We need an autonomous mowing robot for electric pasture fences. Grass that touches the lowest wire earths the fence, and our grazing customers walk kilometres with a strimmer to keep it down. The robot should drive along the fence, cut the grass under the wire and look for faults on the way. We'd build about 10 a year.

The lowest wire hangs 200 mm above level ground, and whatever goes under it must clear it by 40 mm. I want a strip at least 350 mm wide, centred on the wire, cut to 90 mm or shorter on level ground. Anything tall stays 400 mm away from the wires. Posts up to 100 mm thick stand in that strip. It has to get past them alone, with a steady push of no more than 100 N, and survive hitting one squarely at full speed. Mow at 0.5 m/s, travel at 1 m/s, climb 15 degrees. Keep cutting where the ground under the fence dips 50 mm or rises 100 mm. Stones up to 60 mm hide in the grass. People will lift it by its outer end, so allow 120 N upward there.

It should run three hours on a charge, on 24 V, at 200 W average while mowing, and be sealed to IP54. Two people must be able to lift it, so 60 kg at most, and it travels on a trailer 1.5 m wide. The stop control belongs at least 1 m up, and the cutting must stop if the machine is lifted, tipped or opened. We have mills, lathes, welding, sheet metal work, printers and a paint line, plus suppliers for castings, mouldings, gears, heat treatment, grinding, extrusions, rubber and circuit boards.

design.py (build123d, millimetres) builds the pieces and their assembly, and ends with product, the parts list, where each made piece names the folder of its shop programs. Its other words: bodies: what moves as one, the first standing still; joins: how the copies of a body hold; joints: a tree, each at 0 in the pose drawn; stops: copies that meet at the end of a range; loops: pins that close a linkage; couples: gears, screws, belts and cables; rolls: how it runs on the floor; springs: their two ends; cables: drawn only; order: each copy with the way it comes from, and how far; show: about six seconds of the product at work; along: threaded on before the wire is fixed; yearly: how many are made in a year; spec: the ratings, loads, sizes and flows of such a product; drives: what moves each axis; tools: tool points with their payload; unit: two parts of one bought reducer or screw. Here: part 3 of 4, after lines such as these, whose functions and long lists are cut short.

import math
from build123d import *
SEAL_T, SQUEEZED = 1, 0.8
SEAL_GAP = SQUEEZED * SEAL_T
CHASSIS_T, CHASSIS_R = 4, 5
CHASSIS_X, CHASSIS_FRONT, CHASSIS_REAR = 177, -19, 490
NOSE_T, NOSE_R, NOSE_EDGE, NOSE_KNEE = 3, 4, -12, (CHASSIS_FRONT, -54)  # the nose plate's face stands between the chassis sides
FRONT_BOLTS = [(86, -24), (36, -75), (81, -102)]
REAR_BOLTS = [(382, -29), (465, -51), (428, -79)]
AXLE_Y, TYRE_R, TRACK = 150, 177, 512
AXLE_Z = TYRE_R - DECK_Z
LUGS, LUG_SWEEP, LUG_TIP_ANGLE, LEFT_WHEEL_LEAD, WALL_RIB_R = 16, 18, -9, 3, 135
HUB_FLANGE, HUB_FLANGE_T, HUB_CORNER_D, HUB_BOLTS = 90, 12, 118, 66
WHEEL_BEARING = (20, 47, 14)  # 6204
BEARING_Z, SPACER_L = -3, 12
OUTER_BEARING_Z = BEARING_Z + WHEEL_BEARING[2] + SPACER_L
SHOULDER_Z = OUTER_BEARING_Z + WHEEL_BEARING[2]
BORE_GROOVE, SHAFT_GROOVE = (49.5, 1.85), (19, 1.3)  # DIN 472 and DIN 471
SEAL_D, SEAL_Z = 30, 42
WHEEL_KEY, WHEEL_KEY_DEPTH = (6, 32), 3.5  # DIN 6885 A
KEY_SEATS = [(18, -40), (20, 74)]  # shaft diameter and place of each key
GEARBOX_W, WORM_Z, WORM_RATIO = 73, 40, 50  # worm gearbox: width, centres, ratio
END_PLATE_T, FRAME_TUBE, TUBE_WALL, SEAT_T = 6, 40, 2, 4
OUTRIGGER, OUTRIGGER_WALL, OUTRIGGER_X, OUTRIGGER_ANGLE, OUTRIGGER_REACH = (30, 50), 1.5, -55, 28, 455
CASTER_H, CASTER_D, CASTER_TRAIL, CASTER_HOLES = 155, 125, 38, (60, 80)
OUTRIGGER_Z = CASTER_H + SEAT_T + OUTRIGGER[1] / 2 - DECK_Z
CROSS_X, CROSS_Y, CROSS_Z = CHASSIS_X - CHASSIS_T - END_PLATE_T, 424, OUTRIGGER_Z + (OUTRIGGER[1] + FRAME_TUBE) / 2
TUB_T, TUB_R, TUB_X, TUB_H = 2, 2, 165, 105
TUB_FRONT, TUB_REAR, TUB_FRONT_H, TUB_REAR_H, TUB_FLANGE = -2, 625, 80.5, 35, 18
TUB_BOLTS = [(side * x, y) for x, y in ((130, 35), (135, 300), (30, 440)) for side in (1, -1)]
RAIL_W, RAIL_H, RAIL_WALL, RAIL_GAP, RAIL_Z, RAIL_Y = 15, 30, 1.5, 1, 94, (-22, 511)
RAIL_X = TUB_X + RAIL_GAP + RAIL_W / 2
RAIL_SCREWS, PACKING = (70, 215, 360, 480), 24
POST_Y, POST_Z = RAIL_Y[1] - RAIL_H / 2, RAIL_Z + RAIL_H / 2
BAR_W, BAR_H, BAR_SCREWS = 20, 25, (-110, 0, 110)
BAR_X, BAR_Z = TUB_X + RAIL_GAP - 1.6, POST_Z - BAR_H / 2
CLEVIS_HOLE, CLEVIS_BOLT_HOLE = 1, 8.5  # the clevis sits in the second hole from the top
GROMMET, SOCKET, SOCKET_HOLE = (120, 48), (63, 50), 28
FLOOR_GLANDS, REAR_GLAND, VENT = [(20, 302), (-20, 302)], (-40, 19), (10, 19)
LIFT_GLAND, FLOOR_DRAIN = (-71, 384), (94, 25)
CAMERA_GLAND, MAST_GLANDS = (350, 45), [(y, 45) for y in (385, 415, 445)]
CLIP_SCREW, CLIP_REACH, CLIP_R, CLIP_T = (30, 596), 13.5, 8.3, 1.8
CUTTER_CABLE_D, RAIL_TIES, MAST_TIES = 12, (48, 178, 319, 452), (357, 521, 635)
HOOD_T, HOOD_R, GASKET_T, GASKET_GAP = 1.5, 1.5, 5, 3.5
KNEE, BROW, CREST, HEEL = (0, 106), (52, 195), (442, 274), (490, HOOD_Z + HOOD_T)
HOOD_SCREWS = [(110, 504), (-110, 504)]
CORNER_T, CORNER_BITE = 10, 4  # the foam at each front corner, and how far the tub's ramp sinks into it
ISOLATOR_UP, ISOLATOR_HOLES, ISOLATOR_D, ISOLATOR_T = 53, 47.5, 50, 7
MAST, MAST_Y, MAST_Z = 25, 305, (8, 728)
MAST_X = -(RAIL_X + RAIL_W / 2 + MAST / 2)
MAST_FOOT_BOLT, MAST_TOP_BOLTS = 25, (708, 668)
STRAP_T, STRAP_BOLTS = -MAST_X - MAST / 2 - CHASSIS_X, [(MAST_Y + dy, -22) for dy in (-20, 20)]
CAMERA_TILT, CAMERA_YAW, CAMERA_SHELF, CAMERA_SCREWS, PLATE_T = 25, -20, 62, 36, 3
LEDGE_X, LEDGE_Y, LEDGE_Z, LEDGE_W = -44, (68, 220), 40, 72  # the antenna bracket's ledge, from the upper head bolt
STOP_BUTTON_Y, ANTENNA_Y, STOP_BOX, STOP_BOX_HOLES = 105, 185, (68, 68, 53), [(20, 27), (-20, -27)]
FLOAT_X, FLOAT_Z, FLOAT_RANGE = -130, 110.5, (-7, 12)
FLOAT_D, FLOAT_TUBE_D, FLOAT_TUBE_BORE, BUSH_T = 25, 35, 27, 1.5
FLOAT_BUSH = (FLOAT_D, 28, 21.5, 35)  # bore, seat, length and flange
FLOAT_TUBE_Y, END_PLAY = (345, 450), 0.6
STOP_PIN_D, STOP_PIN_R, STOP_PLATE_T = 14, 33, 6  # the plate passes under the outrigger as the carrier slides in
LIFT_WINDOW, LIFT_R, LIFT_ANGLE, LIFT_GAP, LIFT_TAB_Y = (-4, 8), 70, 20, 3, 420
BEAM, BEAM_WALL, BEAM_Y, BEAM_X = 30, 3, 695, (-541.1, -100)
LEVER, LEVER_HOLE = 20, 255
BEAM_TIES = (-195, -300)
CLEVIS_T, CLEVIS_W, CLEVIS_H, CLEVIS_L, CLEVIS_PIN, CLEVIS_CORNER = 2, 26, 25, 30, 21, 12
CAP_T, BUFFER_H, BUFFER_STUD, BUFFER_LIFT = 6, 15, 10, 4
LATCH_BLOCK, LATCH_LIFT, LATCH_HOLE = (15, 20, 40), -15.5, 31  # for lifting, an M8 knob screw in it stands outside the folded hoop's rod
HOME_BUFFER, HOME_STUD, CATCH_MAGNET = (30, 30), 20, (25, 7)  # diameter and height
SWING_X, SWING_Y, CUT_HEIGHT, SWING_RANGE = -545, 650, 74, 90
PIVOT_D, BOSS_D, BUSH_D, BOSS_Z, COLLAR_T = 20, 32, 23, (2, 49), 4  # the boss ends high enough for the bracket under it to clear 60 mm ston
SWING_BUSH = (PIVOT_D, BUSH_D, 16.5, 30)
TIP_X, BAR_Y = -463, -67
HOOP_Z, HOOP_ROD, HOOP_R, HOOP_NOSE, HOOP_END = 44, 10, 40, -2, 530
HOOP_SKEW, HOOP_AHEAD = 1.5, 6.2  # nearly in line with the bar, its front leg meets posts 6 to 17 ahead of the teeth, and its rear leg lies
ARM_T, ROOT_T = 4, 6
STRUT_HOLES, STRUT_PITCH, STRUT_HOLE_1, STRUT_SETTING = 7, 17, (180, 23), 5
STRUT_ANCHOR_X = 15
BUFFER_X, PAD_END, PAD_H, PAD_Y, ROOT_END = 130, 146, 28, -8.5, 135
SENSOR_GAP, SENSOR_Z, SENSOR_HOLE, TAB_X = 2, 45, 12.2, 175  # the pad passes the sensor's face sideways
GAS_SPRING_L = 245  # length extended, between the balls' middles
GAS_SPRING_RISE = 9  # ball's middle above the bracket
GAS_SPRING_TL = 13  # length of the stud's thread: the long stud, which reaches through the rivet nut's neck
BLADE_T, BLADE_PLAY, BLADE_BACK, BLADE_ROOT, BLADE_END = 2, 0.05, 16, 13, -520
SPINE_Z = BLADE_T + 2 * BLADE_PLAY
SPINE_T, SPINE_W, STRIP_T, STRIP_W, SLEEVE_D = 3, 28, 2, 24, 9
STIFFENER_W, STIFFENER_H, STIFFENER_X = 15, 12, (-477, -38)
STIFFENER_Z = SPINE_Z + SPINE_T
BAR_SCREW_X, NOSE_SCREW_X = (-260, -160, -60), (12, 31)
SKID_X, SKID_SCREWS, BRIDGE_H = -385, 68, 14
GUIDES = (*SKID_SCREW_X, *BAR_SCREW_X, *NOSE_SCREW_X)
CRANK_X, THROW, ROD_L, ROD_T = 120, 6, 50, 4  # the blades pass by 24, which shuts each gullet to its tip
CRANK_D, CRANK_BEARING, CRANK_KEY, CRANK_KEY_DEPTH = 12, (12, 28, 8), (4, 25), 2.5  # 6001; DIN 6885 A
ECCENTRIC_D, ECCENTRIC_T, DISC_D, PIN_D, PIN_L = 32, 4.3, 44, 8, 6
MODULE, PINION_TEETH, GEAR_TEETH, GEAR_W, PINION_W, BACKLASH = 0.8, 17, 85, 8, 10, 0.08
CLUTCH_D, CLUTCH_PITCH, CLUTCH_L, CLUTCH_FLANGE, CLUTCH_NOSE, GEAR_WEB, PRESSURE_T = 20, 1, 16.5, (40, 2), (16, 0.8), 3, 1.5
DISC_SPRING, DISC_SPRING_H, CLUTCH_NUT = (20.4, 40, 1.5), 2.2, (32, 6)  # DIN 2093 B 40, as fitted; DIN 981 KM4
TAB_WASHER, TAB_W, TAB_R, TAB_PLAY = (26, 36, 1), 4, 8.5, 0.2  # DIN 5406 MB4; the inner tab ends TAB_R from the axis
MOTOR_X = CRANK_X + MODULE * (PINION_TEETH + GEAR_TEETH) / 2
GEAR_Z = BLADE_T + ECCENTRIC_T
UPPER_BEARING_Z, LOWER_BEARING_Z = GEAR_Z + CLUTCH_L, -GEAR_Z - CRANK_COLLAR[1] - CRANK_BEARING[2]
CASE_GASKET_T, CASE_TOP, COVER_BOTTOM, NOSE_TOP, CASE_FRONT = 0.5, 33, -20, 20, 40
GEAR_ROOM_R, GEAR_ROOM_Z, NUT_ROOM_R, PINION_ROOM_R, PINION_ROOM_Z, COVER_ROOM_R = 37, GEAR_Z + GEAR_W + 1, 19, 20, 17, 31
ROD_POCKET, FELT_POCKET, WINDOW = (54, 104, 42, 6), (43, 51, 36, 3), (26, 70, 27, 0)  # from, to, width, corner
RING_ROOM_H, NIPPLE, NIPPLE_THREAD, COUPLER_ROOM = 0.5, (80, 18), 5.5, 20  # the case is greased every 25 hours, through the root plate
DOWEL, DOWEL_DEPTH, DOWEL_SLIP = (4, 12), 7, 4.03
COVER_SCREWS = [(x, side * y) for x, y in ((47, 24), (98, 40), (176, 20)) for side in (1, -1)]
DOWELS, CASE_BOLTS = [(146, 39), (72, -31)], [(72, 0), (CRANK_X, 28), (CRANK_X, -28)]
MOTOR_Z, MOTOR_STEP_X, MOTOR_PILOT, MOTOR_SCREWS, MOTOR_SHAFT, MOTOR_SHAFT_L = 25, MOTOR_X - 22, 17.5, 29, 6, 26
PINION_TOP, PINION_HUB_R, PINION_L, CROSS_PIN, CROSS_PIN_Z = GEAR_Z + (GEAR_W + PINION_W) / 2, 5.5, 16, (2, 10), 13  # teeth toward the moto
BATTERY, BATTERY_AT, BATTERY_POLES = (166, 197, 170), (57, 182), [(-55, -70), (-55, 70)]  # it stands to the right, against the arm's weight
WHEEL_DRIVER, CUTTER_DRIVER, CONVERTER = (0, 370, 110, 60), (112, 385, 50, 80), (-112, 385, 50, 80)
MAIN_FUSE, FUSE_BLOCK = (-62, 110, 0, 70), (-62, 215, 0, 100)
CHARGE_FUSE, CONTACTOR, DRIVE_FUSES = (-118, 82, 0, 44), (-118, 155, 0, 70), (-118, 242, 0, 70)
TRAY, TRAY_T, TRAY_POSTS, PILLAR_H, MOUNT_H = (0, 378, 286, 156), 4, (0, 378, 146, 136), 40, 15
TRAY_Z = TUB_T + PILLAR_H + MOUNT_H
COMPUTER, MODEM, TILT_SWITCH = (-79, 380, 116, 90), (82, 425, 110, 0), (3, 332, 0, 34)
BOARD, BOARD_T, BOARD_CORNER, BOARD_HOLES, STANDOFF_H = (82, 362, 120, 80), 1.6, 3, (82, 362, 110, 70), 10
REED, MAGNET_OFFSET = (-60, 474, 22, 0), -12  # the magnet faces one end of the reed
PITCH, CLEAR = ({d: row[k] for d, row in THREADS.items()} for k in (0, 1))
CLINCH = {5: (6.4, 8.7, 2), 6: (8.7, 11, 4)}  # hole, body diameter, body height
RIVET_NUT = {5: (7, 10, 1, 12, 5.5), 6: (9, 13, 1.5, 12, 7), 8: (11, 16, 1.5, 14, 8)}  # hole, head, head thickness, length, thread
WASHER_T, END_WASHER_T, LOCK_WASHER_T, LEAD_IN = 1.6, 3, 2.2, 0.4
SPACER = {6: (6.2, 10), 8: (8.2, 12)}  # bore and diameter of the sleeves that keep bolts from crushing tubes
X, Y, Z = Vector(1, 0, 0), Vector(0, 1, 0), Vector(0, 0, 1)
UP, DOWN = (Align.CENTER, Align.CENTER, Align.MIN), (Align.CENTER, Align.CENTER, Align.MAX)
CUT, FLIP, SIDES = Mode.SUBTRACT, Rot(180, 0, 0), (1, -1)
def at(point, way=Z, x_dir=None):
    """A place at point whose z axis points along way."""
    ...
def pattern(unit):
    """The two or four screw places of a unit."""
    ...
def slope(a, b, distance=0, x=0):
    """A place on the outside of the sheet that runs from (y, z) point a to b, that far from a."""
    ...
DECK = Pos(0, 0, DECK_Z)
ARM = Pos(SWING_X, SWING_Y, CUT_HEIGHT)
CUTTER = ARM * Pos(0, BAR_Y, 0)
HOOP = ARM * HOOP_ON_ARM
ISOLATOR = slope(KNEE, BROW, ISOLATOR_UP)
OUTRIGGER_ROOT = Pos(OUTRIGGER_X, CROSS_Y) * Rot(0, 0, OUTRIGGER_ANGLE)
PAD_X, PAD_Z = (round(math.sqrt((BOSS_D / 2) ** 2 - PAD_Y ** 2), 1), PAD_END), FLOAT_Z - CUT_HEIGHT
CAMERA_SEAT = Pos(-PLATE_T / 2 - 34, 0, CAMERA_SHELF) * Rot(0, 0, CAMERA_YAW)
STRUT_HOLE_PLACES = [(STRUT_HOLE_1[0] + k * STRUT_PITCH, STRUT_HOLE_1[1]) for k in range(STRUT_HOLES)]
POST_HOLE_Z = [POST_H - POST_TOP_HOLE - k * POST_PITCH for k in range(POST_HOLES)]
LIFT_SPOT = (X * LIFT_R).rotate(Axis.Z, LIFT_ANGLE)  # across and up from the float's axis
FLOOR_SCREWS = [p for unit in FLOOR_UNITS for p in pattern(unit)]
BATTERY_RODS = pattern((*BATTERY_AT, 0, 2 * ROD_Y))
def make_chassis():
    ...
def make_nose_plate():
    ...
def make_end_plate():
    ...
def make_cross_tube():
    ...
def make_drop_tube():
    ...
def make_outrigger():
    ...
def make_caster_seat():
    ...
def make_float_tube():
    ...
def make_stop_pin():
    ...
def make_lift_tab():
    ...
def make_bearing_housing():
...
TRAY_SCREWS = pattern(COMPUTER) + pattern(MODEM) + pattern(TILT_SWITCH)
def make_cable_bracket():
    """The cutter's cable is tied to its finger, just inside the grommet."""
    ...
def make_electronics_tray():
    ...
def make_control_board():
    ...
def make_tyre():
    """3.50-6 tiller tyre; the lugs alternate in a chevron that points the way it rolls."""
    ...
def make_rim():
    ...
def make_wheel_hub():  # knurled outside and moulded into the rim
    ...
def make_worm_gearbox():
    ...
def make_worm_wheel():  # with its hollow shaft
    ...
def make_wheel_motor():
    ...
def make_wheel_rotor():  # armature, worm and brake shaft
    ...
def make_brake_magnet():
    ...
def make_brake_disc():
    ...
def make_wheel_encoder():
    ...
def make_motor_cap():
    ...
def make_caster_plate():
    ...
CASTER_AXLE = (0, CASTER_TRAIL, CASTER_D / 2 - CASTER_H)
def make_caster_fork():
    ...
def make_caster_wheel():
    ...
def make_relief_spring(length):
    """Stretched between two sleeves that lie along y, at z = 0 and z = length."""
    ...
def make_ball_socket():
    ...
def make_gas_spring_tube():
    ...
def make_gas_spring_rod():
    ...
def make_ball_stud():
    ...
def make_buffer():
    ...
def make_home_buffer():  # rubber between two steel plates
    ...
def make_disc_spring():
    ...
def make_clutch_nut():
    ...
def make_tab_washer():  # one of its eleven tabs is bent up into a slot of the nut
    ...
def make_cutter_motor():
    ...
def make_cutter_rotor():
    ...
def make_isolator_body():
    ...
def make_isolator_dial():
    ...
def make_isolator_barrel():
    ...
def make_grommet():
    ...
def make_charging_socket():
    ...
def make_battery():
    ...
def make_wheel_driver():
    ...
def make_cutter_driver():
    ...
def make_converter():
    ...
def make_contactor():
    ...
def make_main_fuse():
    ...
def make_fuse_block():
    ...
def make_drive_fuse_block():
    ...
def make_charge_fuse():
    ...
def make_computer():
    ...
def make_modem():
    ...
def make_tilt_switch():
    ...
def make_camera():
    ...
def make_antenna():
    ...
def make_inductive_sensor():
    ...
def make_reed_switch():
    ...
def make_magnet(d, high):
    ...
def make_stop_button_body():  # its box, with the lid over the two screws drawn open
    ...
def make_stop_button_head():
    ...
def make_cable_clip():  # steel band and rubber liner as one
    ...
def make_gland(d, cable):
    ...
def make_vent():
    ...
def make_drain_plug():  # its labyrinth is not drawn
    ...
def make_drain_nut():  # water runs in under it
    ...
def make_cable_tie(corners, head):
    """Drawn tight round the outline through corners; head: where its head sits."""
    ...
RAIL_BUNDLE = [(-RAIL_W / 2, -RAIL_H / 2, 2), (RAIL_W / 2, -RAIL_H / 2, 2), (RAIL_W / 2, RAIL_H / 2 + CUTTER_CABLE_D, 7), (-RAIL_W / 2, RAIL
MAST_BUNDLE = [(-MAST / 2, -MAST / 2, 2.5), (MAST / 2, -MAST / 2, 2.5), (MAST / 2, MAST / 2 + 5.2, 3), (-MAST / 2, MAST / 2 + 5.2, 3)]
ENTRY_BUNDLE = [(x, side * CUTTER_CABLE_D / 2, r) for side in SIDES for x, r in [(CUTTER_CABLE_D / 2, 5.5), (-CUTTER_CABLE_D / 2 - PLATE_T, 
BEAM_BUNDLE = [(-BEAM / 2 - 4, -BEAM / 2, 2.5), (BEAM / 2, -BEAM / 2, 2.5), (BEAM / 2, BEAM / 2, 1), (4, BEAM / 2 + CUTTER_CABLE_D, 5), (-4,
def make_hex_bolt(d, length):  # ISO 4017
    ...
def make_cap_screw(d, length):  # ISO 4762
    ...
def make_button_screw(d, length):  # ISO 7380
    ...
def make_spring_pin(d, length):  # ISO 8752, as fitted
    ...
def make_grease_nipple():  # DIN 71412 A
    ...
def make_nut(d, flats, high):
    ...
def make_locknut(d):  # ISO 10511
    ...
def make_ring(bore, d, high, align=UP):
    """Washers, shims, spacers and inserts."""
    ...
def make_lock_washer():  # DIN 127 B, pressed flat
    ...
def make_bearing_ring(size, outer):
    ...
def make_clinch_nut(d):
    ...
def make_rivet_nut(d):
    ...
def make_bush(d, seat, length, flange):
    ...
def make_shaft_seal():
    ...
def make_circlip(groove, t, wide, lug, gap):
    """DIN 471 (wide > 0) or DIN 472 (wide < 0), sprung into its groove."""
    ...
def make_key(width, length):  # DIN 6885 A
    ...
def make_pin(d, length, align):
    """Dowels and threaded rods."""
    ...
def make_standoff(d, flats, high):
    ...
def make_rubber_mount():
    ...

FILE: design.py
def make_tube_plug(size):
    grip = size - 2 * TUBE_WALL + 0.08
    with BuildPart() as plug:
        with BuildSketch():
            RectangleRounded(size, size, 2.5)
        extrude(amount=4)
        fillet(plug.edges().group_by(Axis.Z)[-1], 1.5)
        with BuildSketch():
            RectangleRounded(grip, grip, 1)
            RectangleRounded(size - 7, size - 7, 1, mode=CUT)
        extrude(amount=-9)
    return plug.part


# ================================================================ Places
def lifted(places, z):
    return [place * Pos(0, 0, z) for place in places]


def behind(places, depth):
    """On the far side of a stack that deep, facing away from it."""
    return [place * Pos(0, 0, -depth) * FLIP for place in places]


def spots(base, points, z=0):
    return [base * Pos(x, y, z) for x, y in points]


def side_spots(points, x):
    """On both flanks of the vehicle, facing outward, the right ones first."""
    return [DECK * at((side * x, y, z), X * side) for side in SIDES for y, z in points]


NOSE_BOLTS, FRAME_BOLTS = side_spots(FRONT_BOLTS, CHASSIS_X), side_spots(REAR_BOLTS, CHASSIS_X)
NOSE_NUTS, DECK_NUTS = behind(NOSE_BOLTS, CHASSIS_T + NOSE_T), behind(spots(DECK, TUB_BOLTS + BATTERY_RODS), CHASSIS_T)
CASTER_SEAT = OUTRIGGER_ROOT * Pos(0, OUTRIGGER_REACH, CASTER_H)
CASTER = Pos(CASTER_SEAT.position)
CASTER_WHEEL = CASTER * at(CASTER_AXLE, X)
CASTER_BOLTS = spots(CASTER_SEAT, pattern((0, 0, *CASTER_HOLES)), SEAT_T)

HUBS = side_spots([(AXLE_Y, AXLE_Z)], CHASSIS_X)
WHEEL_BEARINGS = [hub * Pos(0, 0, z) for hub in HUBS for z in (BEARING_Z, OUTER_BEARING_Z)]
WHEEL_KEYS = [hub * at((d / 2 - WHEEL_KEY_DEPTH, 0, z), X) for hub in HUBS for d, z in KEY_SEATS]
FLANGE_BOLTS = [place for hub in HUBS for place in spots(hub, pattern((0, 0, HUB_BOLTS, HUB_BOLTS)), HUB_FLANGE_T)]
WORM_WHEELS = lifted(HUBS, -CHASSIS_T - GEARBOX_W / 2)
GEARBOXES = [Pos(place.position) for place in WORM_WHEELS]
WHEEL_MOTORS = lifted(GEARBOXES, WORM_Z)
MOTOR_CAPS = [WHEEL_MOTORS[0], WHEEL_MOTORS[1] * Rot(0, 180, 0)]
RIMS = lifted(HUBS, TRACK / 2 - CHASSIS_X)
TYRES = [at(rim.position, X) * Rot(0, 0, LUG_TIP_ANGLE + lead) for rim, lead in zip(RIMS, (0, LEFT_WHEEL_LEAD))]

RAIL_NUTS = behind(side_spots([(y, RAIL_Z) for y in RAIL_SCREWS], TUB_X + RAIL_GAP), 0)
PACKINGS = side_spots([(y, RAIL_Z) for y in RAIL_SCREWS], TUB_X)
BAR_BOLTS = side_spots([(-BAR_W / 2, BAR_Z)], RAIL_X + RAIL_W / 2)
SKIRT_SCREWS = [DECK * at((x, HOOD_T, BAR_Z), Y) for x in BAR_SCREWS]
TOE_SCREWS = spots(DECK, HOOD_SCREWS, TUB_H)
ON_SEAL = Pos(0, 0, SEAL_GAP)
ISOLATOR_UNIT = DECK * ISOLATOR * ON_SEAL
ISOLATOR_SCREWS = spots(ISOLATOR_UNIT, pattern((0, 0, ISOLATOR_HOLES, ISOLATOR_HOLES)), ISOLATOR_T - 3)
GROMMET_SEAT, SOCKET_SEAT = (DECK * at((x, TUB_FRONT, z), -Y) for x, z in (GROMMET, SOCKET))
LARGE_GLANDS = behind(spots(DECK, FLOOR_GLANDS), 0)
SMALL_GLANDS = [*[DECK * at((-TUB_X, y, z), -X) for y, z in MAST_GLANDS], DECK * at((REAR_GLAND[0], TUB_REAR, REAR_GLAND[1]), Y), DECK * Pos(*LIFT_GLAND) * FLIP]
CAMERA_GLAND_SEAT = DECK * at((-TUB_X, *CAMERA_GLAND), -X)
VENT_SEAT, DRAIN_SEAT = DECK * at((VENT[0], TUB_REAR, VENT[1]), Y), DECK * Pos(*FLOOR_DRAIN) * FLIP
WALL_SEALS = [*SMALL_GLANDS, VENT_SEAT, DRAIN_SEAT]
MAGNET_SEAT = behind([DECK * slope(CREST, HEEL, math.dist(CREST, HEEL) - 12, REED[0] + MAGNET_OFFSET)], HOOD_T)[0]
CLIP_SEAT = DECK * at((*CLIP_SCREW, 0), -Z, -Y)
RAIL_TIE_PLACES = [DECK * at((RAIL_X, y, RAIL_Z), -Y) for y in RAIL_TIES]

MAST_FOOT = DECK * Pos(MAST_X, MAST_Y)
MAST_BOLTS = [MAST_FOOT * at((-MAST / 2, 0, z), -X) for z in (MAST_FOOT_BOLT, RAIL_Z)]
MAST_BACKS = behind(MAST_BOLTS[:1], MAST + STRAP_T) + behind(MAST_BOLTS[1:], MAST + RAIL_W + RAIL_GAP + TUB_T)
STRAP_SEATS = [DECK * at((-CHASSIS_X - STRAP_T, y, z), -X) for y, z in STRAP_BOLTS]
STRAP_NUTS = behind(STRAP_SEATS, STRAP_T + CHASSIS_T)
HEAD_BOLTS = [MAST_FOOT * at((-MAST / 2 - PLATE_T, 0, z), -X) for z in MAST_TOP_BOLTS]
CAMERA_BRACKET = Pos(HEAD_BOLTS[0].position) * Rot(CAMERA_TILT, 0, 0)
CAMERA = CAMERA_BRACKET * CAMERA_SEAT
CAMERA_BOLTS = behind(spots(CAMERA, pattern((0, 0, CAMERA_SCREWS, 0))), PLATE_T)
ANTENNA_BRACKET = MAST_FOOT * Pos(MAST / 2 + PLATE_T, 0, MAST_TOP_BOLTS[0])
ANTENNA, STOP_BUTTON = spots(ANTENNA_BRACKET, [(LEDGE_X, ANTENNA_Y), (LEDGE_X, STOP_BUTTON_Y)], LEDGE_Z)
STOP_SCREWS = spots(STOP_BUTTON, STOP_BOX_HOLES, 3)

FLOOR, SHELF = DECK * Pos(0, 0, TUB_T), DECK * Pos(0, 0, TRAY_Z + TRAY_T)
TUB_SEATS = spots(FLOOR, TUB_BOLTS[:1], PLATE_T) + spots(FLOOR, TUB_BOLTS[1:])
BATTERY_TRAY = FLOOR * Pos(*BATTERY_AT)
CLAMP_Z = TUB_T + BATTERY[2]
CLAMP_NUTS = spots(FLOOR, BATTERY_RODS, CLAMP_Z + CLAMP_BAR[2])
PILLARS, BOARD_POSTS = spots(FLOOR, pattern(TRAY_POSTS)), spots(SHELF, pattern(BOARD_HOLES))

FLOAT_AXIS = Pos(FLOAT_X, 0, FLOAT_Z)
FLOAT_BUSHES = [FLOAT_AXIS * at((0, y, 0), Y * way) for y, way in zip(FLOAT_TUBE_Y, (-1, 1))]
FLOAT_SHAFT = FLOAT_AXIS * at((0, SHAFT_Y[0], 0), -Y)
LIFT_SENSOR = FLOAT_AXIS * at((LIFT_SPOT.X, FLOAT_TUBE_Y[1] + BUSH_T - LIFT_GAP, LIFT_SPOT.Y), -Y)
LIFT_NUTS = [FLOAT_AXIS * at((LIFT_SPOT.X, y, LIFT_SPOT.Y), Y * way) for y, way in ((LIFT_TAB_Y, -1), (LIFT_TAB_Y + ARM_T, 1))]
BEAM_AXIS = Pos(0, BEAM_Y, FLOAT_Z)
BEAM_CAP = BEAM_AXIS * at((BEAM_X[0], 0, 0), -X)
BEAM_NUTS = [BEAM_AXIS * Pos(SWING_X + STRUT_ANCHOR_X, 0, BEAM / 2), BEAM_AXIS * at((SWING_X + BUFFER_X, -BEAM / 2, 0), -Y)]
ANCHOR_STUD, HOME_STOP = lifted(BEAM_NUTS, RIVET_NUT[6][2])
REAR_STOP = BEAM_CAP * Pos(BUFFER_LIFT, 0, CAP_T)
ARM_SENSOR = ARM * at((PAD_END + SENSOR_GAP, SENSOR_Y, SENSOR_Z), X)
SENSOR_NUTS = [ARM * at((x, SENSOR_Y, SENSOR_Z), X * way) for x, way in ((TAB_X, -1), (TAB_X + ARM_T, 1))]
LEVER_FOOT = BEAM_AXIS * Pos(FLOAT_X, 0, BEAM / 2)
POST_SEAT = (DECK * Pos(RAIL_X - RAIL_W / 2, POST_Y, POST_Z + POST_HOLE_Z[CLEVIS_HOLE])).position
LEVER_SEAT = (LEVER_FOOT * Pos(LEVER / 2, 0, LEVER_HOLE)).position
SPRING_ENDS = (POST_SEAT - X * CLEVIS_PIN, LEVER_SEAT + X * CLEVIS_PIN)
SPRING_SPAN = SPRING_ENDS[1] - SPRING_ENDS[0]
SPRING_SIDE = Vector(0, SPRING_SPAN.Y, SPRING_SPAN.Z).normalized()
SPRING = at(SPRING_ENDS[0], SPRING_SPAN, X.cross(SPRING_SIDE).cross(SPRING_SPAN))
CLEVISES = [at(POST_SEAT, -X, -SPRING_SIDE), at(LEVER_SEAT, X, SPRING_SIDE)]  # each is turned so that its pin lies square to the spring
CLEVIS_BACKS = behind(CLEVISES[:1], RAIL_W) + behind(CLEVISES[1:], LEVER)
CLEVIS_PINS = [clevis * at((0, CLEVIS_W / 2, CLEVIS_PIN), Y) for clevis in CLEVISES]

SWING_BUSHES = [ARM * Pos(0, 0, BOSS_Z[0]) * FLIP, ARM * Pos(0, 0, BOSS_Z[1])]
END_WASHERS = lifted(HUBS, AXLE_TIP) + [FLOAT_SHAFT, ARM * Pos(0, 0, PIN_TOP)]
TIP_SEAT = HOOP * Pos(0, HOOP_AHEAD, ARM_T / 2)
ROD_STUD = HOOP * Pos(*STRUT_HOLE_PLACES[STRUT_SETTING], HOOP_ROD / 2 + ARM_T)

BALLS = [stud.position + Z * GAS_SPRING_RISE for stud in (ANCHOR_STUD, ROD_STUD)]
STRUT_WAY = (BALLS[1] - BALLS[0]).normalized()
ROOT_BOLTS = spots(CUTTER, CASE_BOLTS, CASE_TOP + ROOT_T)

BLADES = [CUTTER * Pos(BLADE_PIN_X - THROW, 0, BLADE_PLAY), CUTTER * Pos(BLADE_PIN_X + THROW, 0, -BLADE_PLAY) * FLIP]
RODS = [blade * Pos(ROD_L, 0, BLADE_T + 0.1) for blade in BLADES]
CRANK = CUTTER * Pos(CRANK_X) * Rot(0, 0, 90)
ECCENTRICS = [CRANK * Pos(0, 0, BLADE_T), CRANK * FLIP * Pos(0, 0, BLADE_T)]
CLUTCH = CRANK * Pos(0, 0, GEAR_Z)
CRANK_BEARINGS = [CRANK * Pos(0, 0, z) for z in (UPPER_BEARING_Z, LOWER_BEARING_Z)]
CUTTER_MOTOR = CUTTER * Pos(MOTOR_X, 0, MOTOR_Z)
CUTTER_ROTOR = CUTTER_MOTOR * Rot(0, 0, 180 + (180 - 90 * GEAR_TEETH) / PINION_TEETH)  # a tooth in the gear's gap
PINION = CUTTER_ROTOR * Pos(0, 0, PINION_TOP - MOTOR_Z) * FLIP
PINION_PIN = PINION * at((0, 0, CROSS_PIN_Z), X)
STRIP = CUTTER * Pos(0, 0, -SPINE_Z - STRIP_T)
SKID = STRIP * Pos(SKID_X)
BRIDGE = CUTTER * Pos(SKID_X, 0, STIFFENER_Z + STIFFENER_H)
SKID_HOLES = pattern((0, 0, SKID_SCREWS, 0))

if __name__ == "__main__":
    washer = {6: make_ring(6.4, 12, WASHER_T), 8: make_ring(8.4, 16, WASHER_T)}
    locknut = {d: make_locknut(d) for d in (3, 4, 6, 8)}
    clinch_nut = {d: make_clinch_nut(d) for d in CLINCH}
    rivet_nut = {d: make_rivet_nut(d) for d in RIVET_NUT}
    bolt = {size: make_hex_bolt(*size) for size in ((6, 12), (6, 16), (6, 30), (6, 40), (6, 45), (6, 55), (8, 20), (8, 30), (8, 40), (8, 45), (10, 20))}
    cap_screw = {size: make_cap_screw(*size) for size in ((3, 6), (3, 12), (4, 8), (4, 10), (4, 12), (4, 16), (6, 35))}
    button_screw = {size: make_button_screw(*size) for size in ((4, 30), (5, 10), (5, 12), (5, 16), (6, 20), (6, 35))}
    end_plate, housing, spacer_ring, axle, key, seal = make_end_plate(), make_bearing_housing(), make_spacer_ring(), make_axle(), make_key(*WHEEL_KEY), make_shaft_seal()
    wheel_outer, wheel_inner, crank_outer, crank_inner = (make_bearing_ring(size, outer) for size in (WHEEL_BEARING, CRANK_BEARING) for outer in (True, False))
    bore_clip, shaft_clip = make_circlip(BORE_GROOVE[0], 1.75, -4.4, -6.4, 7.3), make_circlip(SHAFT_GROOVE[0], 1.2, 2.6, 4, 3.6)
    gearbox, worm_wheel, motor, rotor, magnet = make_worm_gearbox(), make_worm_wheel(), make_wheel_motor(), make_wheel_rotor(), make_brake_magnet()
    brake_disc, encoder, cap, rim, wheel_hub, tyre = make_brake_disc(), make_wheel_encoder(), make_motor_cap(), make_rim(), make_wheel_hub(), make_tyre()
    float_bush, swing_bush, sensor, corner_seal, felt = make_bush(*FLOAT_BUSH), make_bush(*SWING_BUSH), make_inductive_sensor(), make_corner_seal(), make_felt_wiper()
    clevis, ball_stud, end_washer = make_clevis(), make_ball_stud(), make_ring(11, 34, END_WASHER_T)
    blade, rod, blade_pin, eccentric, sleeve = make_blade(), make_connecting_rod(), make_blade_pin(), make_eccentric(), make_guide_sleeve()
    large_gland, small_gland, large_nut, small_nut, thin_nut = make_gland(16, 8), make_gland(12, 5), make_nut(16, 22, 5), make_nut(12, 17, 5), make_nut(12, 18, 6)
    rail_tie, mast_tie = make_cable_tie(RAIL_BUNDLE, (0, RAIL_H / 2 + CUTTER_CABLE_D + 2.75)), make_cable_tie(MAST_BUNDLE, (0, -MAST / 2 - 2.75))
    beam_tie = make_cable_tie(BEAM_BUNDLE, (0, -BEAM / 2 - 2.75))
    rail_sleeve, mast_sleeve, hook_sleeve = (make_ring(*SPACER[6], length, DOWN) for length in (RAIL_W - 2 * RAIL_WALL, MAST - 2 * TUBE_WALL, CLEVIS_W - 2 * CLEVIS_T))
    lock_washer, bar_shim, packing = make_lock_washer(), make_ring(6.4, 18, WASHER_T), make_rail_packing()
    floor_seal, wall_seal = make_ring(16, 19, SEAL_T), make_ring(12, 15, SEAL_T)
    pillar, board_post, mount = make_standoff(4, 7, PILLAR_H), make_standoff(3, 5.5, STANDOFF_H), make_rubber_mount()
    dowel, tie_rod, insert, toe_spacer, nut = make_pin(*DOWEL, UP), make_pin(6, 200, DOWN), make_ring(6, 7, 10, DOWN), make_ring(5.3, 10, GASKET_GAP), make_nut(6, 10, 5.2)

    assembly = Compound(children=[
        DECK * make_chassis(),  # Chassis-1
        *[place * clinch_nut[6] for place in DECK_NUTS],  # Deck nut
        DECK * make_nose_plate(),  # Nose plate-1
        *[place * clinch_nut[6] for place in NOSE_NUTS],  # Nose nut
        *[place * washer[6] for place in NOSE_BOLTS + FRAME_BOLTS],  # Side washer
        *[place * bolt[6, 16] for place in lifted(NOSE_BOLTS, WASHER_T)],  # Nose bolt
        *[DECK * Pos(x) * end_plate for x in (CROSS_X, -CROSS_X - END_PLATE_T)],  # End plate
        DECK * Pos(0, CROSS_Y, CROSS_Z) * make_cross_tube(),  # Cross tube-1
        FLOAT_AXIS * Pos(0, CROSS_Y) * make_drop_tube(),  # Drop tube-1
        FLOAT_AXIS * at((0, FLOAT_TUBE_Y[0], 0), Y) * make_float_tube(),  # Float tube-1
        FLOAT_AXIS * at((0, CROSS_Y - FRAME_TUBE / 2 - 2, STOP_PIN_R), Y) * make_stop_pin(),  # Stop pin-1
        FLOAT_AXIS * at((0, LIFT_TAB_Y + ARM_T, 0), -Y) * make_lift_tab(),  # Lift tab-1
        LIFT_SENSOR * sensor,  # Lift sensor-1
        DECK * OUTRIGGER_ROOT * Pos(0, 0, OUTRIGGER_Z) * make_outrigger(),  # Outrigger-1
        CASTER_SEAT * make_caster_seat(),  # Caster seat-1
        *[place * bolt[6, 12] for place in lifted(FRAME_BOLTS, WASHER_T)],  # Frame bolt
        CASTER_SEAT * make_caster_plate(),  # Caster plate-1
        CASTER * make_caster_fork(),  # Caster fork-1
        CASTER_WHEEL * make_caster_wheel(),  # Caster wheel-1
        *[place * bolt[8, 20] for place in CASTER_BOLTS],  # Caster bolt
        *[place * locknut[8] for place in behind(CASTER_BOLTS, SEAT_T + 3)],  # Caster nut

        *[place * housing for place in HUBS],  # Bearing housing
        *[place * wheel_outer for place in WHEEL_BEARINGS],  # Wheel bearing outer ring
        *[place * wheel_inner for place in WHEEL_BEARINGS],  # Wheel bearing inner ring
        *[place * spacer_ring for place in lifted(HUBS, OUTER_BEARING_Z - SPACER_L)],  # Spacer ring
        *[place * bore_clip for place in lifted(HUBS, SHOULDER_Z)],  # Bore circlip
        *[place * seal for place in lifted(HUBS, SEAL_Z)],  # Shaft seal
        *[place * axle for place in HUBS],  # Axle
        *[place * shaft_clip for place in behind(HUBS, -BEARING_Z)],  # Shaft circlip
        *[place * key for place in WHEEL_KEYS],  # Wheel key
        *[place * washer[8] for place in FLANGE_BOLTS],  # Flange washer
        *[place * bolt[8, 30] for place in lifted(FLANGE_BOLTS, WASHER_T)],  # Flange bolt
        *[place * gearbox for place in GEARBOXES],  # Worm gearbox
        *[place * worm_wheel for place in WORM_WHEELS],  # Worm wheel
        *[place * motor for place in WHEEL_MOTORS],  # Wheel motor
        *[place * rotor for place in WHEEL_MOTORS],  # Wheel rotor
        *[place * brake_disc for place in WHEEL_MOTORS],  # Brake disc
        *[place * magnet for place in WHEEL_MOTORS],  # Brake magnet
        *[place * encoder for place in WHEEL_MOTORS],  # Wheel encoder
        *[place * cap for place in MOTOR_CAPS],  # Motor cap
        *[place * wheel_hub for place in RIMS],  # Wheel hub
        *[place * rim for place in RIMS],  # Rim
        *[place * tyre for place in TYRES],  # Tyre
        *[place * end_washer for place in END_WASHERS],  # End washer
        *[place * lock_washer for place in lifted(END_WASHERS, END_WASHER_T)],  # Lock washer
        *[place * bolt[10, 20] for place in lifted(END_WASHERS, END_WASHER_T + LOCK_WASHER_T)],  # End bolt

        DECK * make_tub(),  # Tub-1
        DECK * make_tail_cover(),  # Tail cover-1
        *[place * clinch_nut[5] for place in behind(TOE_SCREWS, TUB_T)],  # Tail nut
        behind([CLIP_SEAT], TUB_T)[0] * clinch_nut[5],  # Clip nut-1
        CLIP_SEAT * Pos(-CLIP_REACH) * make_cable_clip(),  # Cable clip-1
        CLIP_SEAT * Pos(0, 0, CLIP_T) * button_screw[5, 10],  # Clip screw-1
        FLOOR * make_cable_bracket(),  # Cable bracket-1
        DECK * at((GROMMET[0], 18, GROMMET[1]), -Y) * make_cable_tie(ENTRY_BUNDLE, (0, CUTTER_CABLE_D / 2 + 2.75)),  # Entry tie-1
        *[place * washer[6] for place in TUB_SEATS],  # Tub washer
        *[place * bolt[6, 16] for place in lifted(TUB_SEATS, WASHER_T)],  # Tub bolt
        *[place * packing for place in PACKINGS],  # Rail packing
        DECK * at((-TUB_X, MAST_Y, RAIL_Z), -X) * make_ring(6, 12, RAIL_GAP),  # Mast shim-1
        DECK * Pos(RAIL_X, 0, RAIL_Z) * make_right_rail(),  # Right rail-1
        DECK * Pos(-RAIL_X, 0, RAIL_Z) * make_left_rail(),  # Left rail-1
        DECK * Pos(RAIL_X, POST_Y, POST_Z) * make_post(),  # Post-1
        *[place * rail_sleeve for place in lifted(BAR_BOLTS, -RAIL_WALL) + lifted(MAST_BOLTS[1:], -MAST - RAIL_WALL)],  # Rail sleeve
        CLEVIS_BACKS[0] * Pos(0, 0, -RAIL_WALL) * make_ring(*SPACER[8], RAIL_W - 2 * RAIL_WALL, DOWN),  # Post sleeve-1
        *[place * rivet_nut[5] for place in RAIL_NUTS],  # Rail nut
        *[place * button_screw[5, 16] for place in lifted(RAIL_NUTS, RAIL_GAP + TUB_T)],  # Rail screw
        *[place * rail_tie for place in RAIL_TIE_PLACES],  # Rail tie
        GROMMET_SEAT * make_grommet(),  # Grommet-1
        SOCKET_SEAT * make_ring(SOCKET_HOLE, 36, SEAL_T),  # Socket seal-1
        SOCKET_SEAT * ON_SEAL * make_charging_socket(),  # Charging socket-1
        behind([SOCKET_SEAT], TUB_T)[0] * make_nut(SOCKET_HOLE, 32, 5),  # Socket nut-1
        *[place * floor_seal for place in LARGE_GLANDS],  # Floor seal
        *[place * ON_SEAL * large_gland for place in LARGE_GLANDS],  # Floor gland
        *[place * large_nut for place in behind(LARGE_GLANDS, TUB_T)],  # Floor gland nut
        CAMERA_GLAND_SEAT * make_ring(20, 23, SEAL_T),  # Camera gland seal-1
        CAMERA_GLAND_SEAT * ON_SEAL * make_gland(20, 5),  # Camera gland-1
        behind([CAMERA_GLAND_SEAT], TUB_T)[0] * make_nut(20, 26, 6),  # Camera gland nut-1
        *[place * wall_seal for place in WALL_SEALS],  # Wall seal
        *[place * ON_SEAL * small_gland for place in SMALL_GLANDS],  # Wall gland
        VENT_SEAT * ON_SEAL * make_vent(),  # Vent-1
        *[place * small_nut for place in behind([*SMALL_GLANDS, VENT_SEAT], TUB_T)],  # Wall nut
        DRAIN_SEAT * ON_SEAL * make_drain_plug(),  # Drain plug-1
        behind([DRAIN_SEAT], TUB_T)[0] * make_drain_nut(),  # Drain nut-1
        DECK * Pos(*REED[:2], TUB_H) * make_reed_switch(),  # Hood switch-1
        *[place * cap_screw[3, 12] for place in spots(DECK, pattern(REED), TUB_H + 6)],  # Hood switch screw
        *[place * locknut[3] for place in behind(spots(DECK, pattern(REED), TUB_H), TUB_T)],  # Hood switch nut

        DECK * make_hood(),  # Hood-1
        DECK * Pos(0, 0, TUB_H) * make_hood_gasket(),  # Hood gasket-1
        DECK * Pos(0, -BAR_W / 2, BAR_Z) * make_front_bar(),  # Front bar-1
        DECK * Pos(0, -4, BAR_Z - BAR_H / 2 - GASKET_T) * make_front_gasket(),  # Front gasket-1
        *[DECK * at((x, 0, 0), X, Y) * corner_seal for x in (TUB_X - CORNER_T, -TUB_X)],  # Corner seal
        *[place * button_screw[5, 10] for place in SKIRT_SCREWS],  # Skirt screw
        *[place * bar_shim for place in behind(BAR_BOLTS, RAIL_W)],  # Bar shim
        *[place * washer[6] for place in BAR_BOLTS],  # Bar washer
        *[place * bolt[6, 30] for place in lifted(BAR_BOLTS, WASHER_T)],  # Bar bolt
        *[place * toe_spacer for place in TOE_SCREWS],  # Toe spacer
        *[place * button_screw[5, 12] for place in lifted(TOE_SCREWS, GASKET_GAP + HOOD_T)],  # Toe screw
        MAGNET_SEAT * make_magnet(10, 3),  # Hood magnet-1
        DECK * ISOLATOR * make_isolator_gasket(),  # Isolator gasket-1
        ISOLATOR_UNIT * make_isolator_body(),  # Isolator body-1
        ISOLATOR_UNIT * make_isolator_dial(),  # Isolator dial-1
        ISOLATOR_UNIT * make_isolator_barrel(),  # Isolator barrel-1
        *[place * cap_screw[4, 12] for place in ISOLATOR_SCREWS],  # Isolator screw
        *[place * locknut[4] for place in behind(ISOLATOR_SCREWS, ISOLATOR_T - 3 + SEAL_GAP + HOOD_T)],  # Isolator nut

        MAST_FOOT * make_mast(),  # Mast-1
        *[place * mast_sleeve for place in lifted(MAST_BOLTS, -TUBE_WALL) + lifted(HEAD_BOLTS, -PLATE_T - TUBE_WALL)],  # Mast sleeve
        DECK * Pos(-CHASSIS_X - STRAP_T) * make_mast_strap(),  # Mast strap-1
        *[place * clinch_nut[6] for place in STRAP_NUTS],  # Strap nut
        *[place * washer[6] for place in STRAP_SEATS],  # Strap washer
        *[place * bolt[6, 16] for place in lifted(STRAP_SEATS, WASHER_T)],  # Strap bolt
        *[place * washer[6] for place in MAST_BOLTS + MAST_BACKS],  # Mast washer
        lifted(MAST_BOLTS, WASHER_T)[0] * bolt[6, 40],  # Foot bolt-1
        lifted(MAST_BOLTS, WASHER_T)[1] * bolt[6, 55],  # Mast bolt-1
        *[place * locknut[6] for place in lifted(MAST_BACKS, WASHER_T)],  # Mast nut
        *[MAST_FOOT * Pos(0, 0, z) * mast_tie for z in MAST_TIES],  # Mast tie
        MAST_FOOT * Pos(0, 0, MAST_Z[1]) * make_tube_plug(MAST),  # Mast plug-1
        CAMERA_BRACKET * make_camera_bracket(),  # Camera bracket-1
        ANTENNA_BRACKET * make_antenna_bracket(),  # Antenna bracket-1
        *[place * washer[6] for place in HEAD_BOLTS + behind(HEAD_BOLTS, MAST + 2 * PLATE_T)],  # Head washer
        *[place * bolt[6, 45] for place in lifted(HEAD_BOLTS, WASHER_T)],  # Head bolt
        *[place * locknut[6] for place in behind(HEAD_BOLTS, MAST + 2 * PLATE_T + WASHER_T)],  # Head nut
        CAMERA * make_camera(),  # Stereo camera-1
        *[place * cap_screw[4, 10] for place in CAMERA_BOLTS],  # Camera screw
        ANTENNA * make_antenna(),  # Antenna-1
        behind([ANTENNA], PLATE_T)[0] * thin_nut,  # Antenna nut-1
        STOP_BUTTON * make_stop_button_body(),  # Stop button body-1
        STOP_BUTTON * Pos(0, 0, STOP_BOX[2]) * make_stop_button_head(),  # Stop button head-1
        *[place * cap_screw[4, 12] for place in STOP_SCREWS],  # Stop button screw
        *[place * locknut[4] for place in behind(STOP_SCREWS, 3 + PLATE_T)],  # Stop button nut

        BATTERY_TRAY * make_battery_tray(),  # Battery tray-1
        BATTERY_TRAY * Pos(0, 0, TUB_T) * make_battery(),  # Battery-1
        BATTERY_TRAY * Pos(0, 0, CLAMP_Z) * make_clamp_bar(),  # Clamp bar-1
        *[place * tie_rod for place in lifted(CLAMP_NUTS, 10)],  # Battery rod
        *[place * nut for place in spots(FLOOR, BATTERY_RODS, TUB_T)],  # Rod nut
        *[place * washer[6] for place in CLAMP_NUTS],  # Clamp washer
        *[place * locknut[6] for place in lifted(CLAMP_NUTS, WASHER_T)],  # Clamp nut
        FLOOR * Pos(*WHEEL_DRIVER[:2]) * make_wheel_driver(),  # Wheel driver-1
        FLOOR * Pos(*CUTTER_DRIVER[:2]) * make_cutter_driver(),  # Cutter driver-1
        FLOOR * Pos(*CONVERTER[:2]) * make_converter(),  # Converter-1
        FLOOR * Pos(*CONTACTOR[:2]) * make_contactor(),  # Contactor-1
        FLOOR * Pos(*MAIN_FUSE[:2]) * make_main_fuse(),  # Main fuse-1
        FLOOR * Pos(*FUSE_BLOCK[:2]) * make_fuse_block(),  # Fuse block-1
        FLOOR * Pos(*DRIVE_FUSES[:2]) * make_drive_fuse_block(),  # Drive fuse block-1
        FLOOR * Pos(*CHARGE_FUSE[:2]) * make_charge_fuse(),  # Charge fuse-1
        *[place * cap_screw[4, 10] for place in spots(FLOOR, FLOOR_SCREWS, 3)],  # Floor screw
        *[place * pillar for place in PILLARS],  # Pillar
        *[place * mount for place in lifted(PILLARS, PILLAR_H)],  # Rubber mount
        DECK * Pos(0, 0, TRAY_Z) * make_electronics_tray(),  # Electronics tray-1
        *[place * cap_screw[4, 8] for place in spots(SHELF, pattern(TRAY_POSTS))],  # Mount screw
        SHELF * Pos(*COMPUTER[:2]) * make_computer(),  # Computer-1
        SHELF * Pos(*MODEM[:2]) * make_modem(),  # Modem-1
        SHELF * Pos(*TILT_SWITCH[:2]) * make_tilt_switch(),  # Tilt switch-1
        *[place * cap_screw[4, 8] for place in spots(SHELF, TRAY_SCREWS, 3)],  # Tray screw
        *[place * board_post for place in BOARD_POSTS],  # Board standoff
        SHELF * Pos(*BOARD[:2], STANDOFF_H) * make_control_board(),  # Control board-1
        *[place * cap_screw[3, 6] for place in lifted(BOARD_POSTS, STANDOFF_H + BOARD_T)],  # Board screw

        *[place * float_bush for place in FLOAT_BUSHES],  # Float bush
        *[place * swing_bush for place in SWING_BUSHES],  # Pivot bush
        FLOAT_SHAFT * make_float_shaft(),  # Float shaft-1
        FLOAT_AXIS * at((0, FLOAT_TUBE_Y[1] + BUSH_T + STOP_PLATE_T, 0), -Y) * make_stop_plate(),  # Stop plate-1
        BEAM_AXIS * make_beam(),  # Beam-1
        BEAM_CAP * make_beam_cap(),  # Beam cap-1
        BEAM_CAP * Pos(LATCH_LIFT, 0, CAP_T) * make_latch_block(),  # Latch block-1
        LEVER_FOOT * make_lever(),  # Lever-1
        CLEVIS_BACKS[1] * Pos(0, 0, -TUBE_WALL) * make_ring(*SPACER[8], LEVER - 2 * TUBE_WALL, DOWN),  # Lever sleeve-1
        LEVER_FOOT * Pos(0, 0, LEVER_L) * make_tube_plug(LEVER),  # Lever plug-1
        ARM * make_pivot_bracket(),  # Pivot bracket-1
        ARM * make_swing_pin(),  # Swing pin-1
        ARM * at((TAB_X, 0, 0), X, Y) * make_sensor_tab(),  # Sensor tab-1
        BEAM_NUTS[0] * rivet_nut[6],  # Beam nut-1
        BEAM_NUTS[1] * rivet_nut[8],  # Buffer nut-1
        REAR_STOP * make_buffer(),  # Buffer-1
        HOME_STOP * make_home_buffer(),  # Home buffer-1
        HOME_STOP * Pos(0, 0, HOME_BUFFER[1]) * make_magnet(*CATCH_MAGNET),  # Catch magnet-1
        ARM_SENSOR * sensor,  # Arm sensor-1
        *[place * thin_nut for place in SENSOR_NUTS + LIFT_NUTS],  # Sensor nut
        *[BEAM_AXIS * at((x, 0, 0), X, Y) * beam_tie for x in BEAM_TIES],  # Beam tie
        *[place * clevis for place in CLEVISES],  # Clevis
        *[place * bolt[8, 40] for place in lifted(CLEVISES, CLEVIS_T)],  # Clevis bolt
        *[place * washer[8] for place in CLEVIS_BACKS],  # Clevis washer
        *[place * locknut[8] for place in lifted(CLEVIS_BACKS, WASHER_T)],  # Clevis nut
        *[place * hook_sleeve for place in lifted(CLEVIS_PINS, -CLEVIS_T)],  # Hook sleeve
        *[place * button_screw[6, 35] for place in CLEVIS_PINS],  # Hook bolt
        *[place * locknut[6] for place in behind(CLEVIS_PINS, CLEVIS_W)],  # Hook nut
        SPRING * make_relief_spring(SPRING_SPAN.length),  # Relief spring-1

        HOOP * make_hoop(),  # Hoop-1
        HOOP * Pos(0, 0, -ARM_T / 2) * make_tip_plate(),  # Tip plate-1
        HOOP * Pos(0, 0, HOOP_ROD / 2) * make_strut_plate(),  # Strut plate-1
        ARM * Pos(0, 0, CASE_TOP) * make_root_plate(),  # Root plate-1
        ARM * at((sum(PAD_X) / 2, PAD_Y, PAD_Z), -Y) * make_stop_pad(),  # Stop pad-1
        ARM * Pos(0, 0, BOSS_Z[0]) * make_swing_boss(),  # Swing boss-1
        BRIDGE * Pos(TIP_X - SKID_X) * make_tip_spacer(),  # Tip spacer-1
        TIP_SEAT * make_ring(9, 28, END_WASHER_T),  # Tip washer-1
        TIP_SEAT * Pos(0, 0, END_WASHER_T) * bolt[8, 45],  # Tip bolt-1
        *[place * washer[6] for place in ROOT_BOLTS],  # Root washer
        *[place * bolt[6, 16] for place in lifted(ROOT_BOLTS, WASHER_T)],  # Root bolt
        *[place * ball_stud for place in (ANCHOR_STUD, ROD_STUD)],  # Ball stud
        behind([ROD_STUD], ARM_T)[0] * nut,  # Stud nut-1
        at(ANCHOR_STUD.position, Z, STRUT_WAY) * make_gas_spring_tube(),  # Gas spring tube-1

        at(ROD_STUD.position, Z, STRUT_WAY) * Pos(-GAS_SPRING_L) * make_gas_spring_rod(),  # Gas spring rod-1
        at(ROD_STUD.position, Z, -STRUT_WAY) * make_ball_socket(),  # Rod socket-1

        CUTTER * make_gear_case(),  # Gear case-1
        CUTTER * make_gear_cover(),  # Gear cover-1
        CUTTER * Pos(0, 0, COVER_FLOOR) * make_wear_plate(),  # Wear plate-1
        CUTTER * Pos(0, 0, COVER_BOTTOM) * make_inner_shoe(),  # Inner shoe-1
        CUTTER * Pos(0, 0, -SPINE_Z) * make_case_gasket(),  # Case gasket-1
        *[CUTTER * at((FELT_POCKET[0], 0, 0), X, Y * side) * felt for side in SIDES],  # Felt wiper
        CUTTER * Pos(*NIPPLE, CASE_TOP) * make_grease_nipple(),  # Grease nipple-1
        *[place * dowel for place in spots(CUTTER, DOWELS, -7)],  # Dowel
        *[place * button_screw[4, 30] for place in behind(spots(CUTTER, COVER_SCREWS), PLATE_T - COVER_BOTTOM)],  # Cover screw
        CUTTER_MOTOR * make_cutter_motor(),  # Cutter motor-1
        CUTTER_ROTOR * make_cutter_rotor(),  # Cutter rotor-1
        *[place * cap_screw[4, 16] for place in behind(spots(CUTTER_MOTOR, pattern((0, 0, 0, MOTOR_SCREWS))), MOTOR_Z - PINION_ROOM_Z)],  # Motor screw
        PINION * make_pinion(),  # Pinion-1
        PINION_PIN * make_spring_pin(*CROSS_PIN),  # Pinion pin-1
        CLUTCH * make_clutch_hub(),  # Clutch hub-1
        CLUTCH * make_gear(),  # Gear-1
        CLUTCH * Pos(0, 0, WEB_Z[1]) * make_pressure_washer(),  # Pressure washer-1
        CLUTCH * Pos(0, 0, SPRING_Z) * make_disc_spring(),  # Disc spring-1
        CLUTCH * Pos(0, 0, SPRING_Z + DISC_SPRING_H) * make_tab_washer(),  # Tab washer-1
        CLUTCH * Pos(0, 0, SPRING_Z + DISC_SPRING_H + TAB_WASHER[2]) * make_clutch_nut(),  # Clutch nut-1
        CRANK * make_crankshaft(),  # Crankshaft-1
        CRANK * at((CRANK_D / 2 - CRANK_KEY_DEPTH, 0, CRANK_KEY_Z), X) * make_key(*CRANK_KEY),  # Crank key-1
        CRANK * Pos(0, 0, -BLADE_T) * make_crank_disc(),  # Crank disc-1
        *[place * eccentric for place in ECCENTRICS],  # Eccentric
        *[place * crank_outer for place in CRANK_BEARINGS],  # Crank bearing outer ring
        *[place * crank_inner for place in CRANK_BEARINGS],  # Crank bearing inner ring
        *[place * rod for place in RODS],  # Connecting rod
        *[place * Pos(-ROD_L, 0, ROD_T - PIN_L) * blade_pin for place in RODS],  # Blade pin
        *[place * blade for place in BLADES],  # Blade
        CUTTER * Pos(0, 0, SPINE_Z) * make_spine(),  # Spine-1
        CUTTER * Pos(0, 0, STIFFENER_Z) * make_stiffener(),  # Stiffener-1
        STRIP * make_guide_strip(),  # Guide strip-1
        *[STRIP * Pos(x, 0, STRIP_T) * sleeve for x in GUIDES],  # Guide sleeve
        *[STRIP * Pos(x) * FLIP * button_screw[6, 20] for x in BAR_SCREW_X + NOSE_SCREW_X],  # Guide screw
        SKID * make_skid(),  # Skid-1
        *[place * insert for place in spots(SKID, SKID_HOLES)],  # Skid insert
        BRIDGE * make_skid_bridge(),  # Skid bridge-1
        *[place * cap_screw[6, 35] for place in spots(BRIDGE, SKID_HOLES, STRIP_T)],  # Skid screw
    ])


# ================================================================ Product
def xyz(point):
    return [round(v, 3) + 0 for v in Vector(point.position if isinstance(point, Location) else point)]


def facing(place):
    return xyz(Plane(place).z_dir)


def copies(name, *numbers):
    """copies("Key", 3) gives the first three, copies("Key", 3, 4) the third to the fourth."""
    first, last = numbers if len(numbers) == 2 else (1, *numbers)
    return [f"{name}-{k}" for k in range(first, last + 1)]


def made(material, finish, *names):
    return {name: {"folder": name.lower().replace(" ", "_"), "material": material, "finish": finish} for name in names}


def standard(size, *names):
    """Screws, nuts and washers are of A2."""
    return {name: {"bought": size, **({"finish": "stainless steel"} if size.startswith("ISO") else {})} for name in names}


def unit(title, *parts, threads=None):
    """A bought unit; each part is (name, material, finish, grams)."""
    return {name: {"bought": title, "material": material, "finish": finish, "grams": grams, **({"threads": threads[name]} if name in (threads or {}) else {})} for name, material, finish, grams in parts}


def single(name, title, material, finish, grams, *threads, **more):
    return {name: {"bought": title, "material": material, "finish": finish, "grams": grams, **({"threads": list(threads)} if threads else {}), **more}}


def thread(male, d, start, end, pitch=None, place=Location()):
    return {"male": male, "d": d, "pitch": pitch or PITCH[d], "from": xyz(place * Pos(0, 0, start)), "to": xyz(place * Pos(0, 0, end))}


SHEET, BAR_STOCK, STEEL, PLASTIC = "aluminium 5052-H32", "aluminium 6061-T6", "mild steel S235", "PA6"
GREY, RAIL_GREY, GREEN, BLACK, ZINC = "#8e8e90 paint", "#868b92 paint", "#58c23c paint", "black plastic", "zinc steel"
INDUCTIVE = "inductive sensor M12, quasi-flush, 6 mm, 24 V PNP, IP67"
GEARBOX_THREADS = [thread(False, 8, 0, -18, place=seat) for side in SIDES for seat in spots(at((side * GEARBOX_W / 2, 0, 0), X * side), pattern((0, 0, HUB_BOLTS, HUB_BOLTS)))]

PIECES = {
    **made(SHEET, "aluminium", "Chassis", "Nose plate", "Tub", "Tail cover", "Camera bracket", "Antenna bracket", "Battery tray", "Electronics tray", "Skid bridge", "Rail packing", "Cable bracket", "Inner shoe"),
    **made(SHEET, GREY, "Hood"),
    **made(BAR_STOCK, "aluminium", "Bearing housing", "Spacer ring", "Front bar", "Clamp bar", "Tip spacer", "Stiffener", "Gear case", "Gear cover"),
    **made("aluminium 6063-T6", RAIL_GREY, "Mast"),
    **made(STEEL, RAIL_GREY, "Right rail", "Left rail", "Post", "End plate", "Cross tube", "Drop tube", "Float tube", "Stop pin", "Lift tab", "Outrigger", "Caster seat", "Mast strap"),
    **made(STEEL, RAIL_GREY, "Stop plate", "Beam cap", "Latch block", "Lever", "Sensor tab"),
    **made("stainless steel 304", RAIL_GREY, "Swing pin"),
    **made("structural steel S355", RAIL_GREY, "Beam", "Pivot bracket"),
    **made("alloy steel 42CrMo4", RAIL_GREY, "Float shaft"),
    **made("structural steel S355", GREEN, "Hoop"),
    **made(STEEL, GREEN, "Tip plate", "Strut plate", "Root plate", "Stop pad", "Swing boss"),
    **made(STEEL, "blackened steel", "Clevis"),
    **made("wear steel 450 HB", "blackened steel", "Spine", "Guide strip"),
    **made("steel C45", "blackened steel", "Axle"),
    **made("tool steel O1", "blackened steel", "Blade"),
    **made("tool steel O1", "steel", "Eccentric", "Crank disc", "Connecting rod", "Blade pin", "Guide sleeve"),
    **made("alloy steel 42CrMo4", "steel", "Crankshaft"),
    **made("case-hardening steel 16MnCr5", "steel", "Gear", "Pinion"),
    **made("phosphor bronze", "bronze", "Clutch hub"),
    **made("spring steel", "steel", "Wear plate", "Pressure washer"),
    **made("foam", "black foam", "Hood gasket", "Front gasket", "Corner seal"),
    **made("rubber NBR", "black rubber", "Case gasket", "Isolator gasket"),
    **made("felt", "grey felt", "Felt wiper"),
    **made("PA12", BLACK, "Skid"),
    **made("FR4", "green plastic", "Control board"),

    **unit("tiller wheel 3.50-6, chevron tyre on a nylon rim, 20 mm keyed steel hub, 100 kg", ("Wheel hub", STEEL, ZINC, 177), ("Rim", PLASTIC, BLACK, 395), ("Tyre", "rubber", "#232222 rubber", 1750)),
    # The gearmotor is ordered with these faces; a stock size 040 has its threads on a 75 circle and would need a flange
    **unit("worm gearbox, 40 mm centres, 50:1, hollow shaft 18, faces 4 x M8 on a 66 square, with DC motor 24 V 150 W 3000 rpm, spring brake 1 N m and encoder",
           ("Worm gearbox", "aluminium", "grey paint", 1350), ("Worm wheel", "phosphor bronze", "bronze", 480), ("Wheel motor", STEEL, "black paint", 1150), ("Wheel rotor", STEEL, "steel", 800),
           ("Brake disc", STEEL, "steel", 40), ("Brake magnet", STEEL, ZINC, 260), ("Wheel encoder", PLASTIC, BLACK, 25), ("Motor cap", "aluminium", "black paint", 60), threads={"Worm gearbox": GEARBOX_THREADS}),
    **unit("swivel castor with 125 x 37 rubber wheel on a 100 x 85 plate, 100 kg", ("Caster plate", STEEL, ZINC, 304), ("Caster fork", STEEL, ZINC, 430), ("Caster wheel", "PP", "#232222 rubber", 376)),
    **unit("gas spring 6/15, stroke 90, length 245, 220 N, extension damped to 0.1 m/s, ball sockets, M6 x 13 studs", ("Ball stud", STEEL, ZINC, 6), ("Rod socket", STEEL, ZINC, 8),
           ("Gas spring tube", STEEL, "black paint", 66), ("Gas spring rod", "steel C45", "blackened steel", 26), threads={"Ball stud": [thread(True, 6, 0, -GAS_SPRING_TL)]}),
    **unit("brushless motor 42 mm, 24 V 200 W 7500 rpm, 6 mm shaft with a cross hole, Hall sensors, 8-pole socket with plug, IP65", ("Cutter motor", "aluminium", "black paint", 440), ("Cutter rotor", STEEL, "steel", 150),
           threads={"Cutter motor": [thread(False, 4, 0, 10, place=Pos(x, y)) for x, y in pattern((0, 0, 0, MOTOR_SCREWS))]}),
    **unit("battery isolator switch 48 V 100 A, flange mount, removable key, insulating terminal cover", ("Isolator body", PLASTIC, BLACK, 150), ("Isolator dial", PLASTIC, "#d8232a plastic", 4), ("Isolator barrel", PLASTIC, BLACK, 10)),
    **unit("emergency stop station 68 x 68, 40 mm head, 2 NC, 24 V 6 A, with cable gland, IP65", ("Stop button body", "PC", "yellow plastic", 150), ("Stop button head", PLASTIC, "red plastic", 14)),
    **single("Relief spring", "extension spring 2.8 x 22, 80 coils, free length 268 inside the hooks, 27 N initial tension, 1.1 N/mm", "spring steel", "#8a8078 steel", 235),
    **single("Buffer", "rubber buffer 20 x 15 with stud M6 x 10", "rubber", "black rubber", 10, thread(True, 6, 0, -BUFFER_STUD)),
    **single("Home buffer", "rubber buffer mount 30 x 30 with steel plates and stud M8 x 20, 100 N/mm", "rubber", "black rubber", 52, thread(True, 8, 0, -HOME_STUD)),
    **single("Catch magnet", "flat pot magnet 25 x 7, ferrite in a steel cup, 40 N", STEEL, ZINC, 18),
    **single("Disc spring", "disc spring DIN 2093 B, 40 x 20.4 x 1.5, free height 2.65, 2620 N", "spring steel", "blackened steel", 11),
    **single("Clutch nut", "slotted locknut DIN 981 KM4, M20 x 1", STEEL, "steel", 19, thread(False, CLUTCH_D, 0, CLUTCH_NUT[1], CLUTCH_PITCH)),
    **single("Tab washer", "tab washer DIN 5406 MB4, 20 x 36 x 1", STEEL, "steel", 3.5),
    **single("Pinion pin", "slotted spring pin ISO 8752 2 x 10, heavy duty, 2.82 kN", "spring steel", "blackened steel", 0.15, flexible=True),
    **single("Grease nipple", "grease nipple M6, DIN 71412 A, straight", STEEL, ZINC, 3.1, thread(True, 6, 0, -NIPPLE_THREAD)),
    **single("Float bush", "flanged plain bush 25 x 28 x 21.5, flange 35, plastic", "acetal (POM)", "dark grey plastic", 4.7),
    **single("Pivot bush", "flanged plain bush 20 x 23 x 16.5, flange 30, plastic", "acetal (POM)", "dark grey plastic", 3),
    **single("Shaft seal", "radial shaft seal 30 x 47 x 7, NBR, with dust lip", "rubber NBR", "black rubber", 13),
    **single("Bore circlip", "internal circlip DIN 472 47 x 1.75", "spring steel", "blackened steel", 6.5, flexible=True),
    **single("Shaft circlip", "external circlip DIN 471 20 x 1.2", "spring steel", "blackened steel", 1.3, flexible=True),
    **single("Wheel key", "parallel key DIN6885 A 6 x 6 x 32, steel C45", "steel C45", "steel", 8.7),
    **single("Crank key", "parallel key DIN6885 A 4 x 4 x 25, steel C45", "steel C45", "steel", 3),
    **single("End washer", "large washer DIN 440 M10, 11 x 34 x 3", STEEL, ZINC, 19),
    **single("Tip washer", "large washer DIN 440 M8, 9 x 28 x 3", STEEL, ZINC, 13),
    **single("Mast shim", "shim ring DIN 988 6 x 12 x 1", STEEL, ZINC, 0.7),
    **single("Bar shim", "large washer ISO 7093 M6, 6.4 x 18 x 1.6", STEEL, ZINC, 2.8),
    **single("Lock washer", "spring lock washer M10, DIN 127 B, 10.2 x 18.1 x 2.2", "spring steel", ZINC, 2.9),
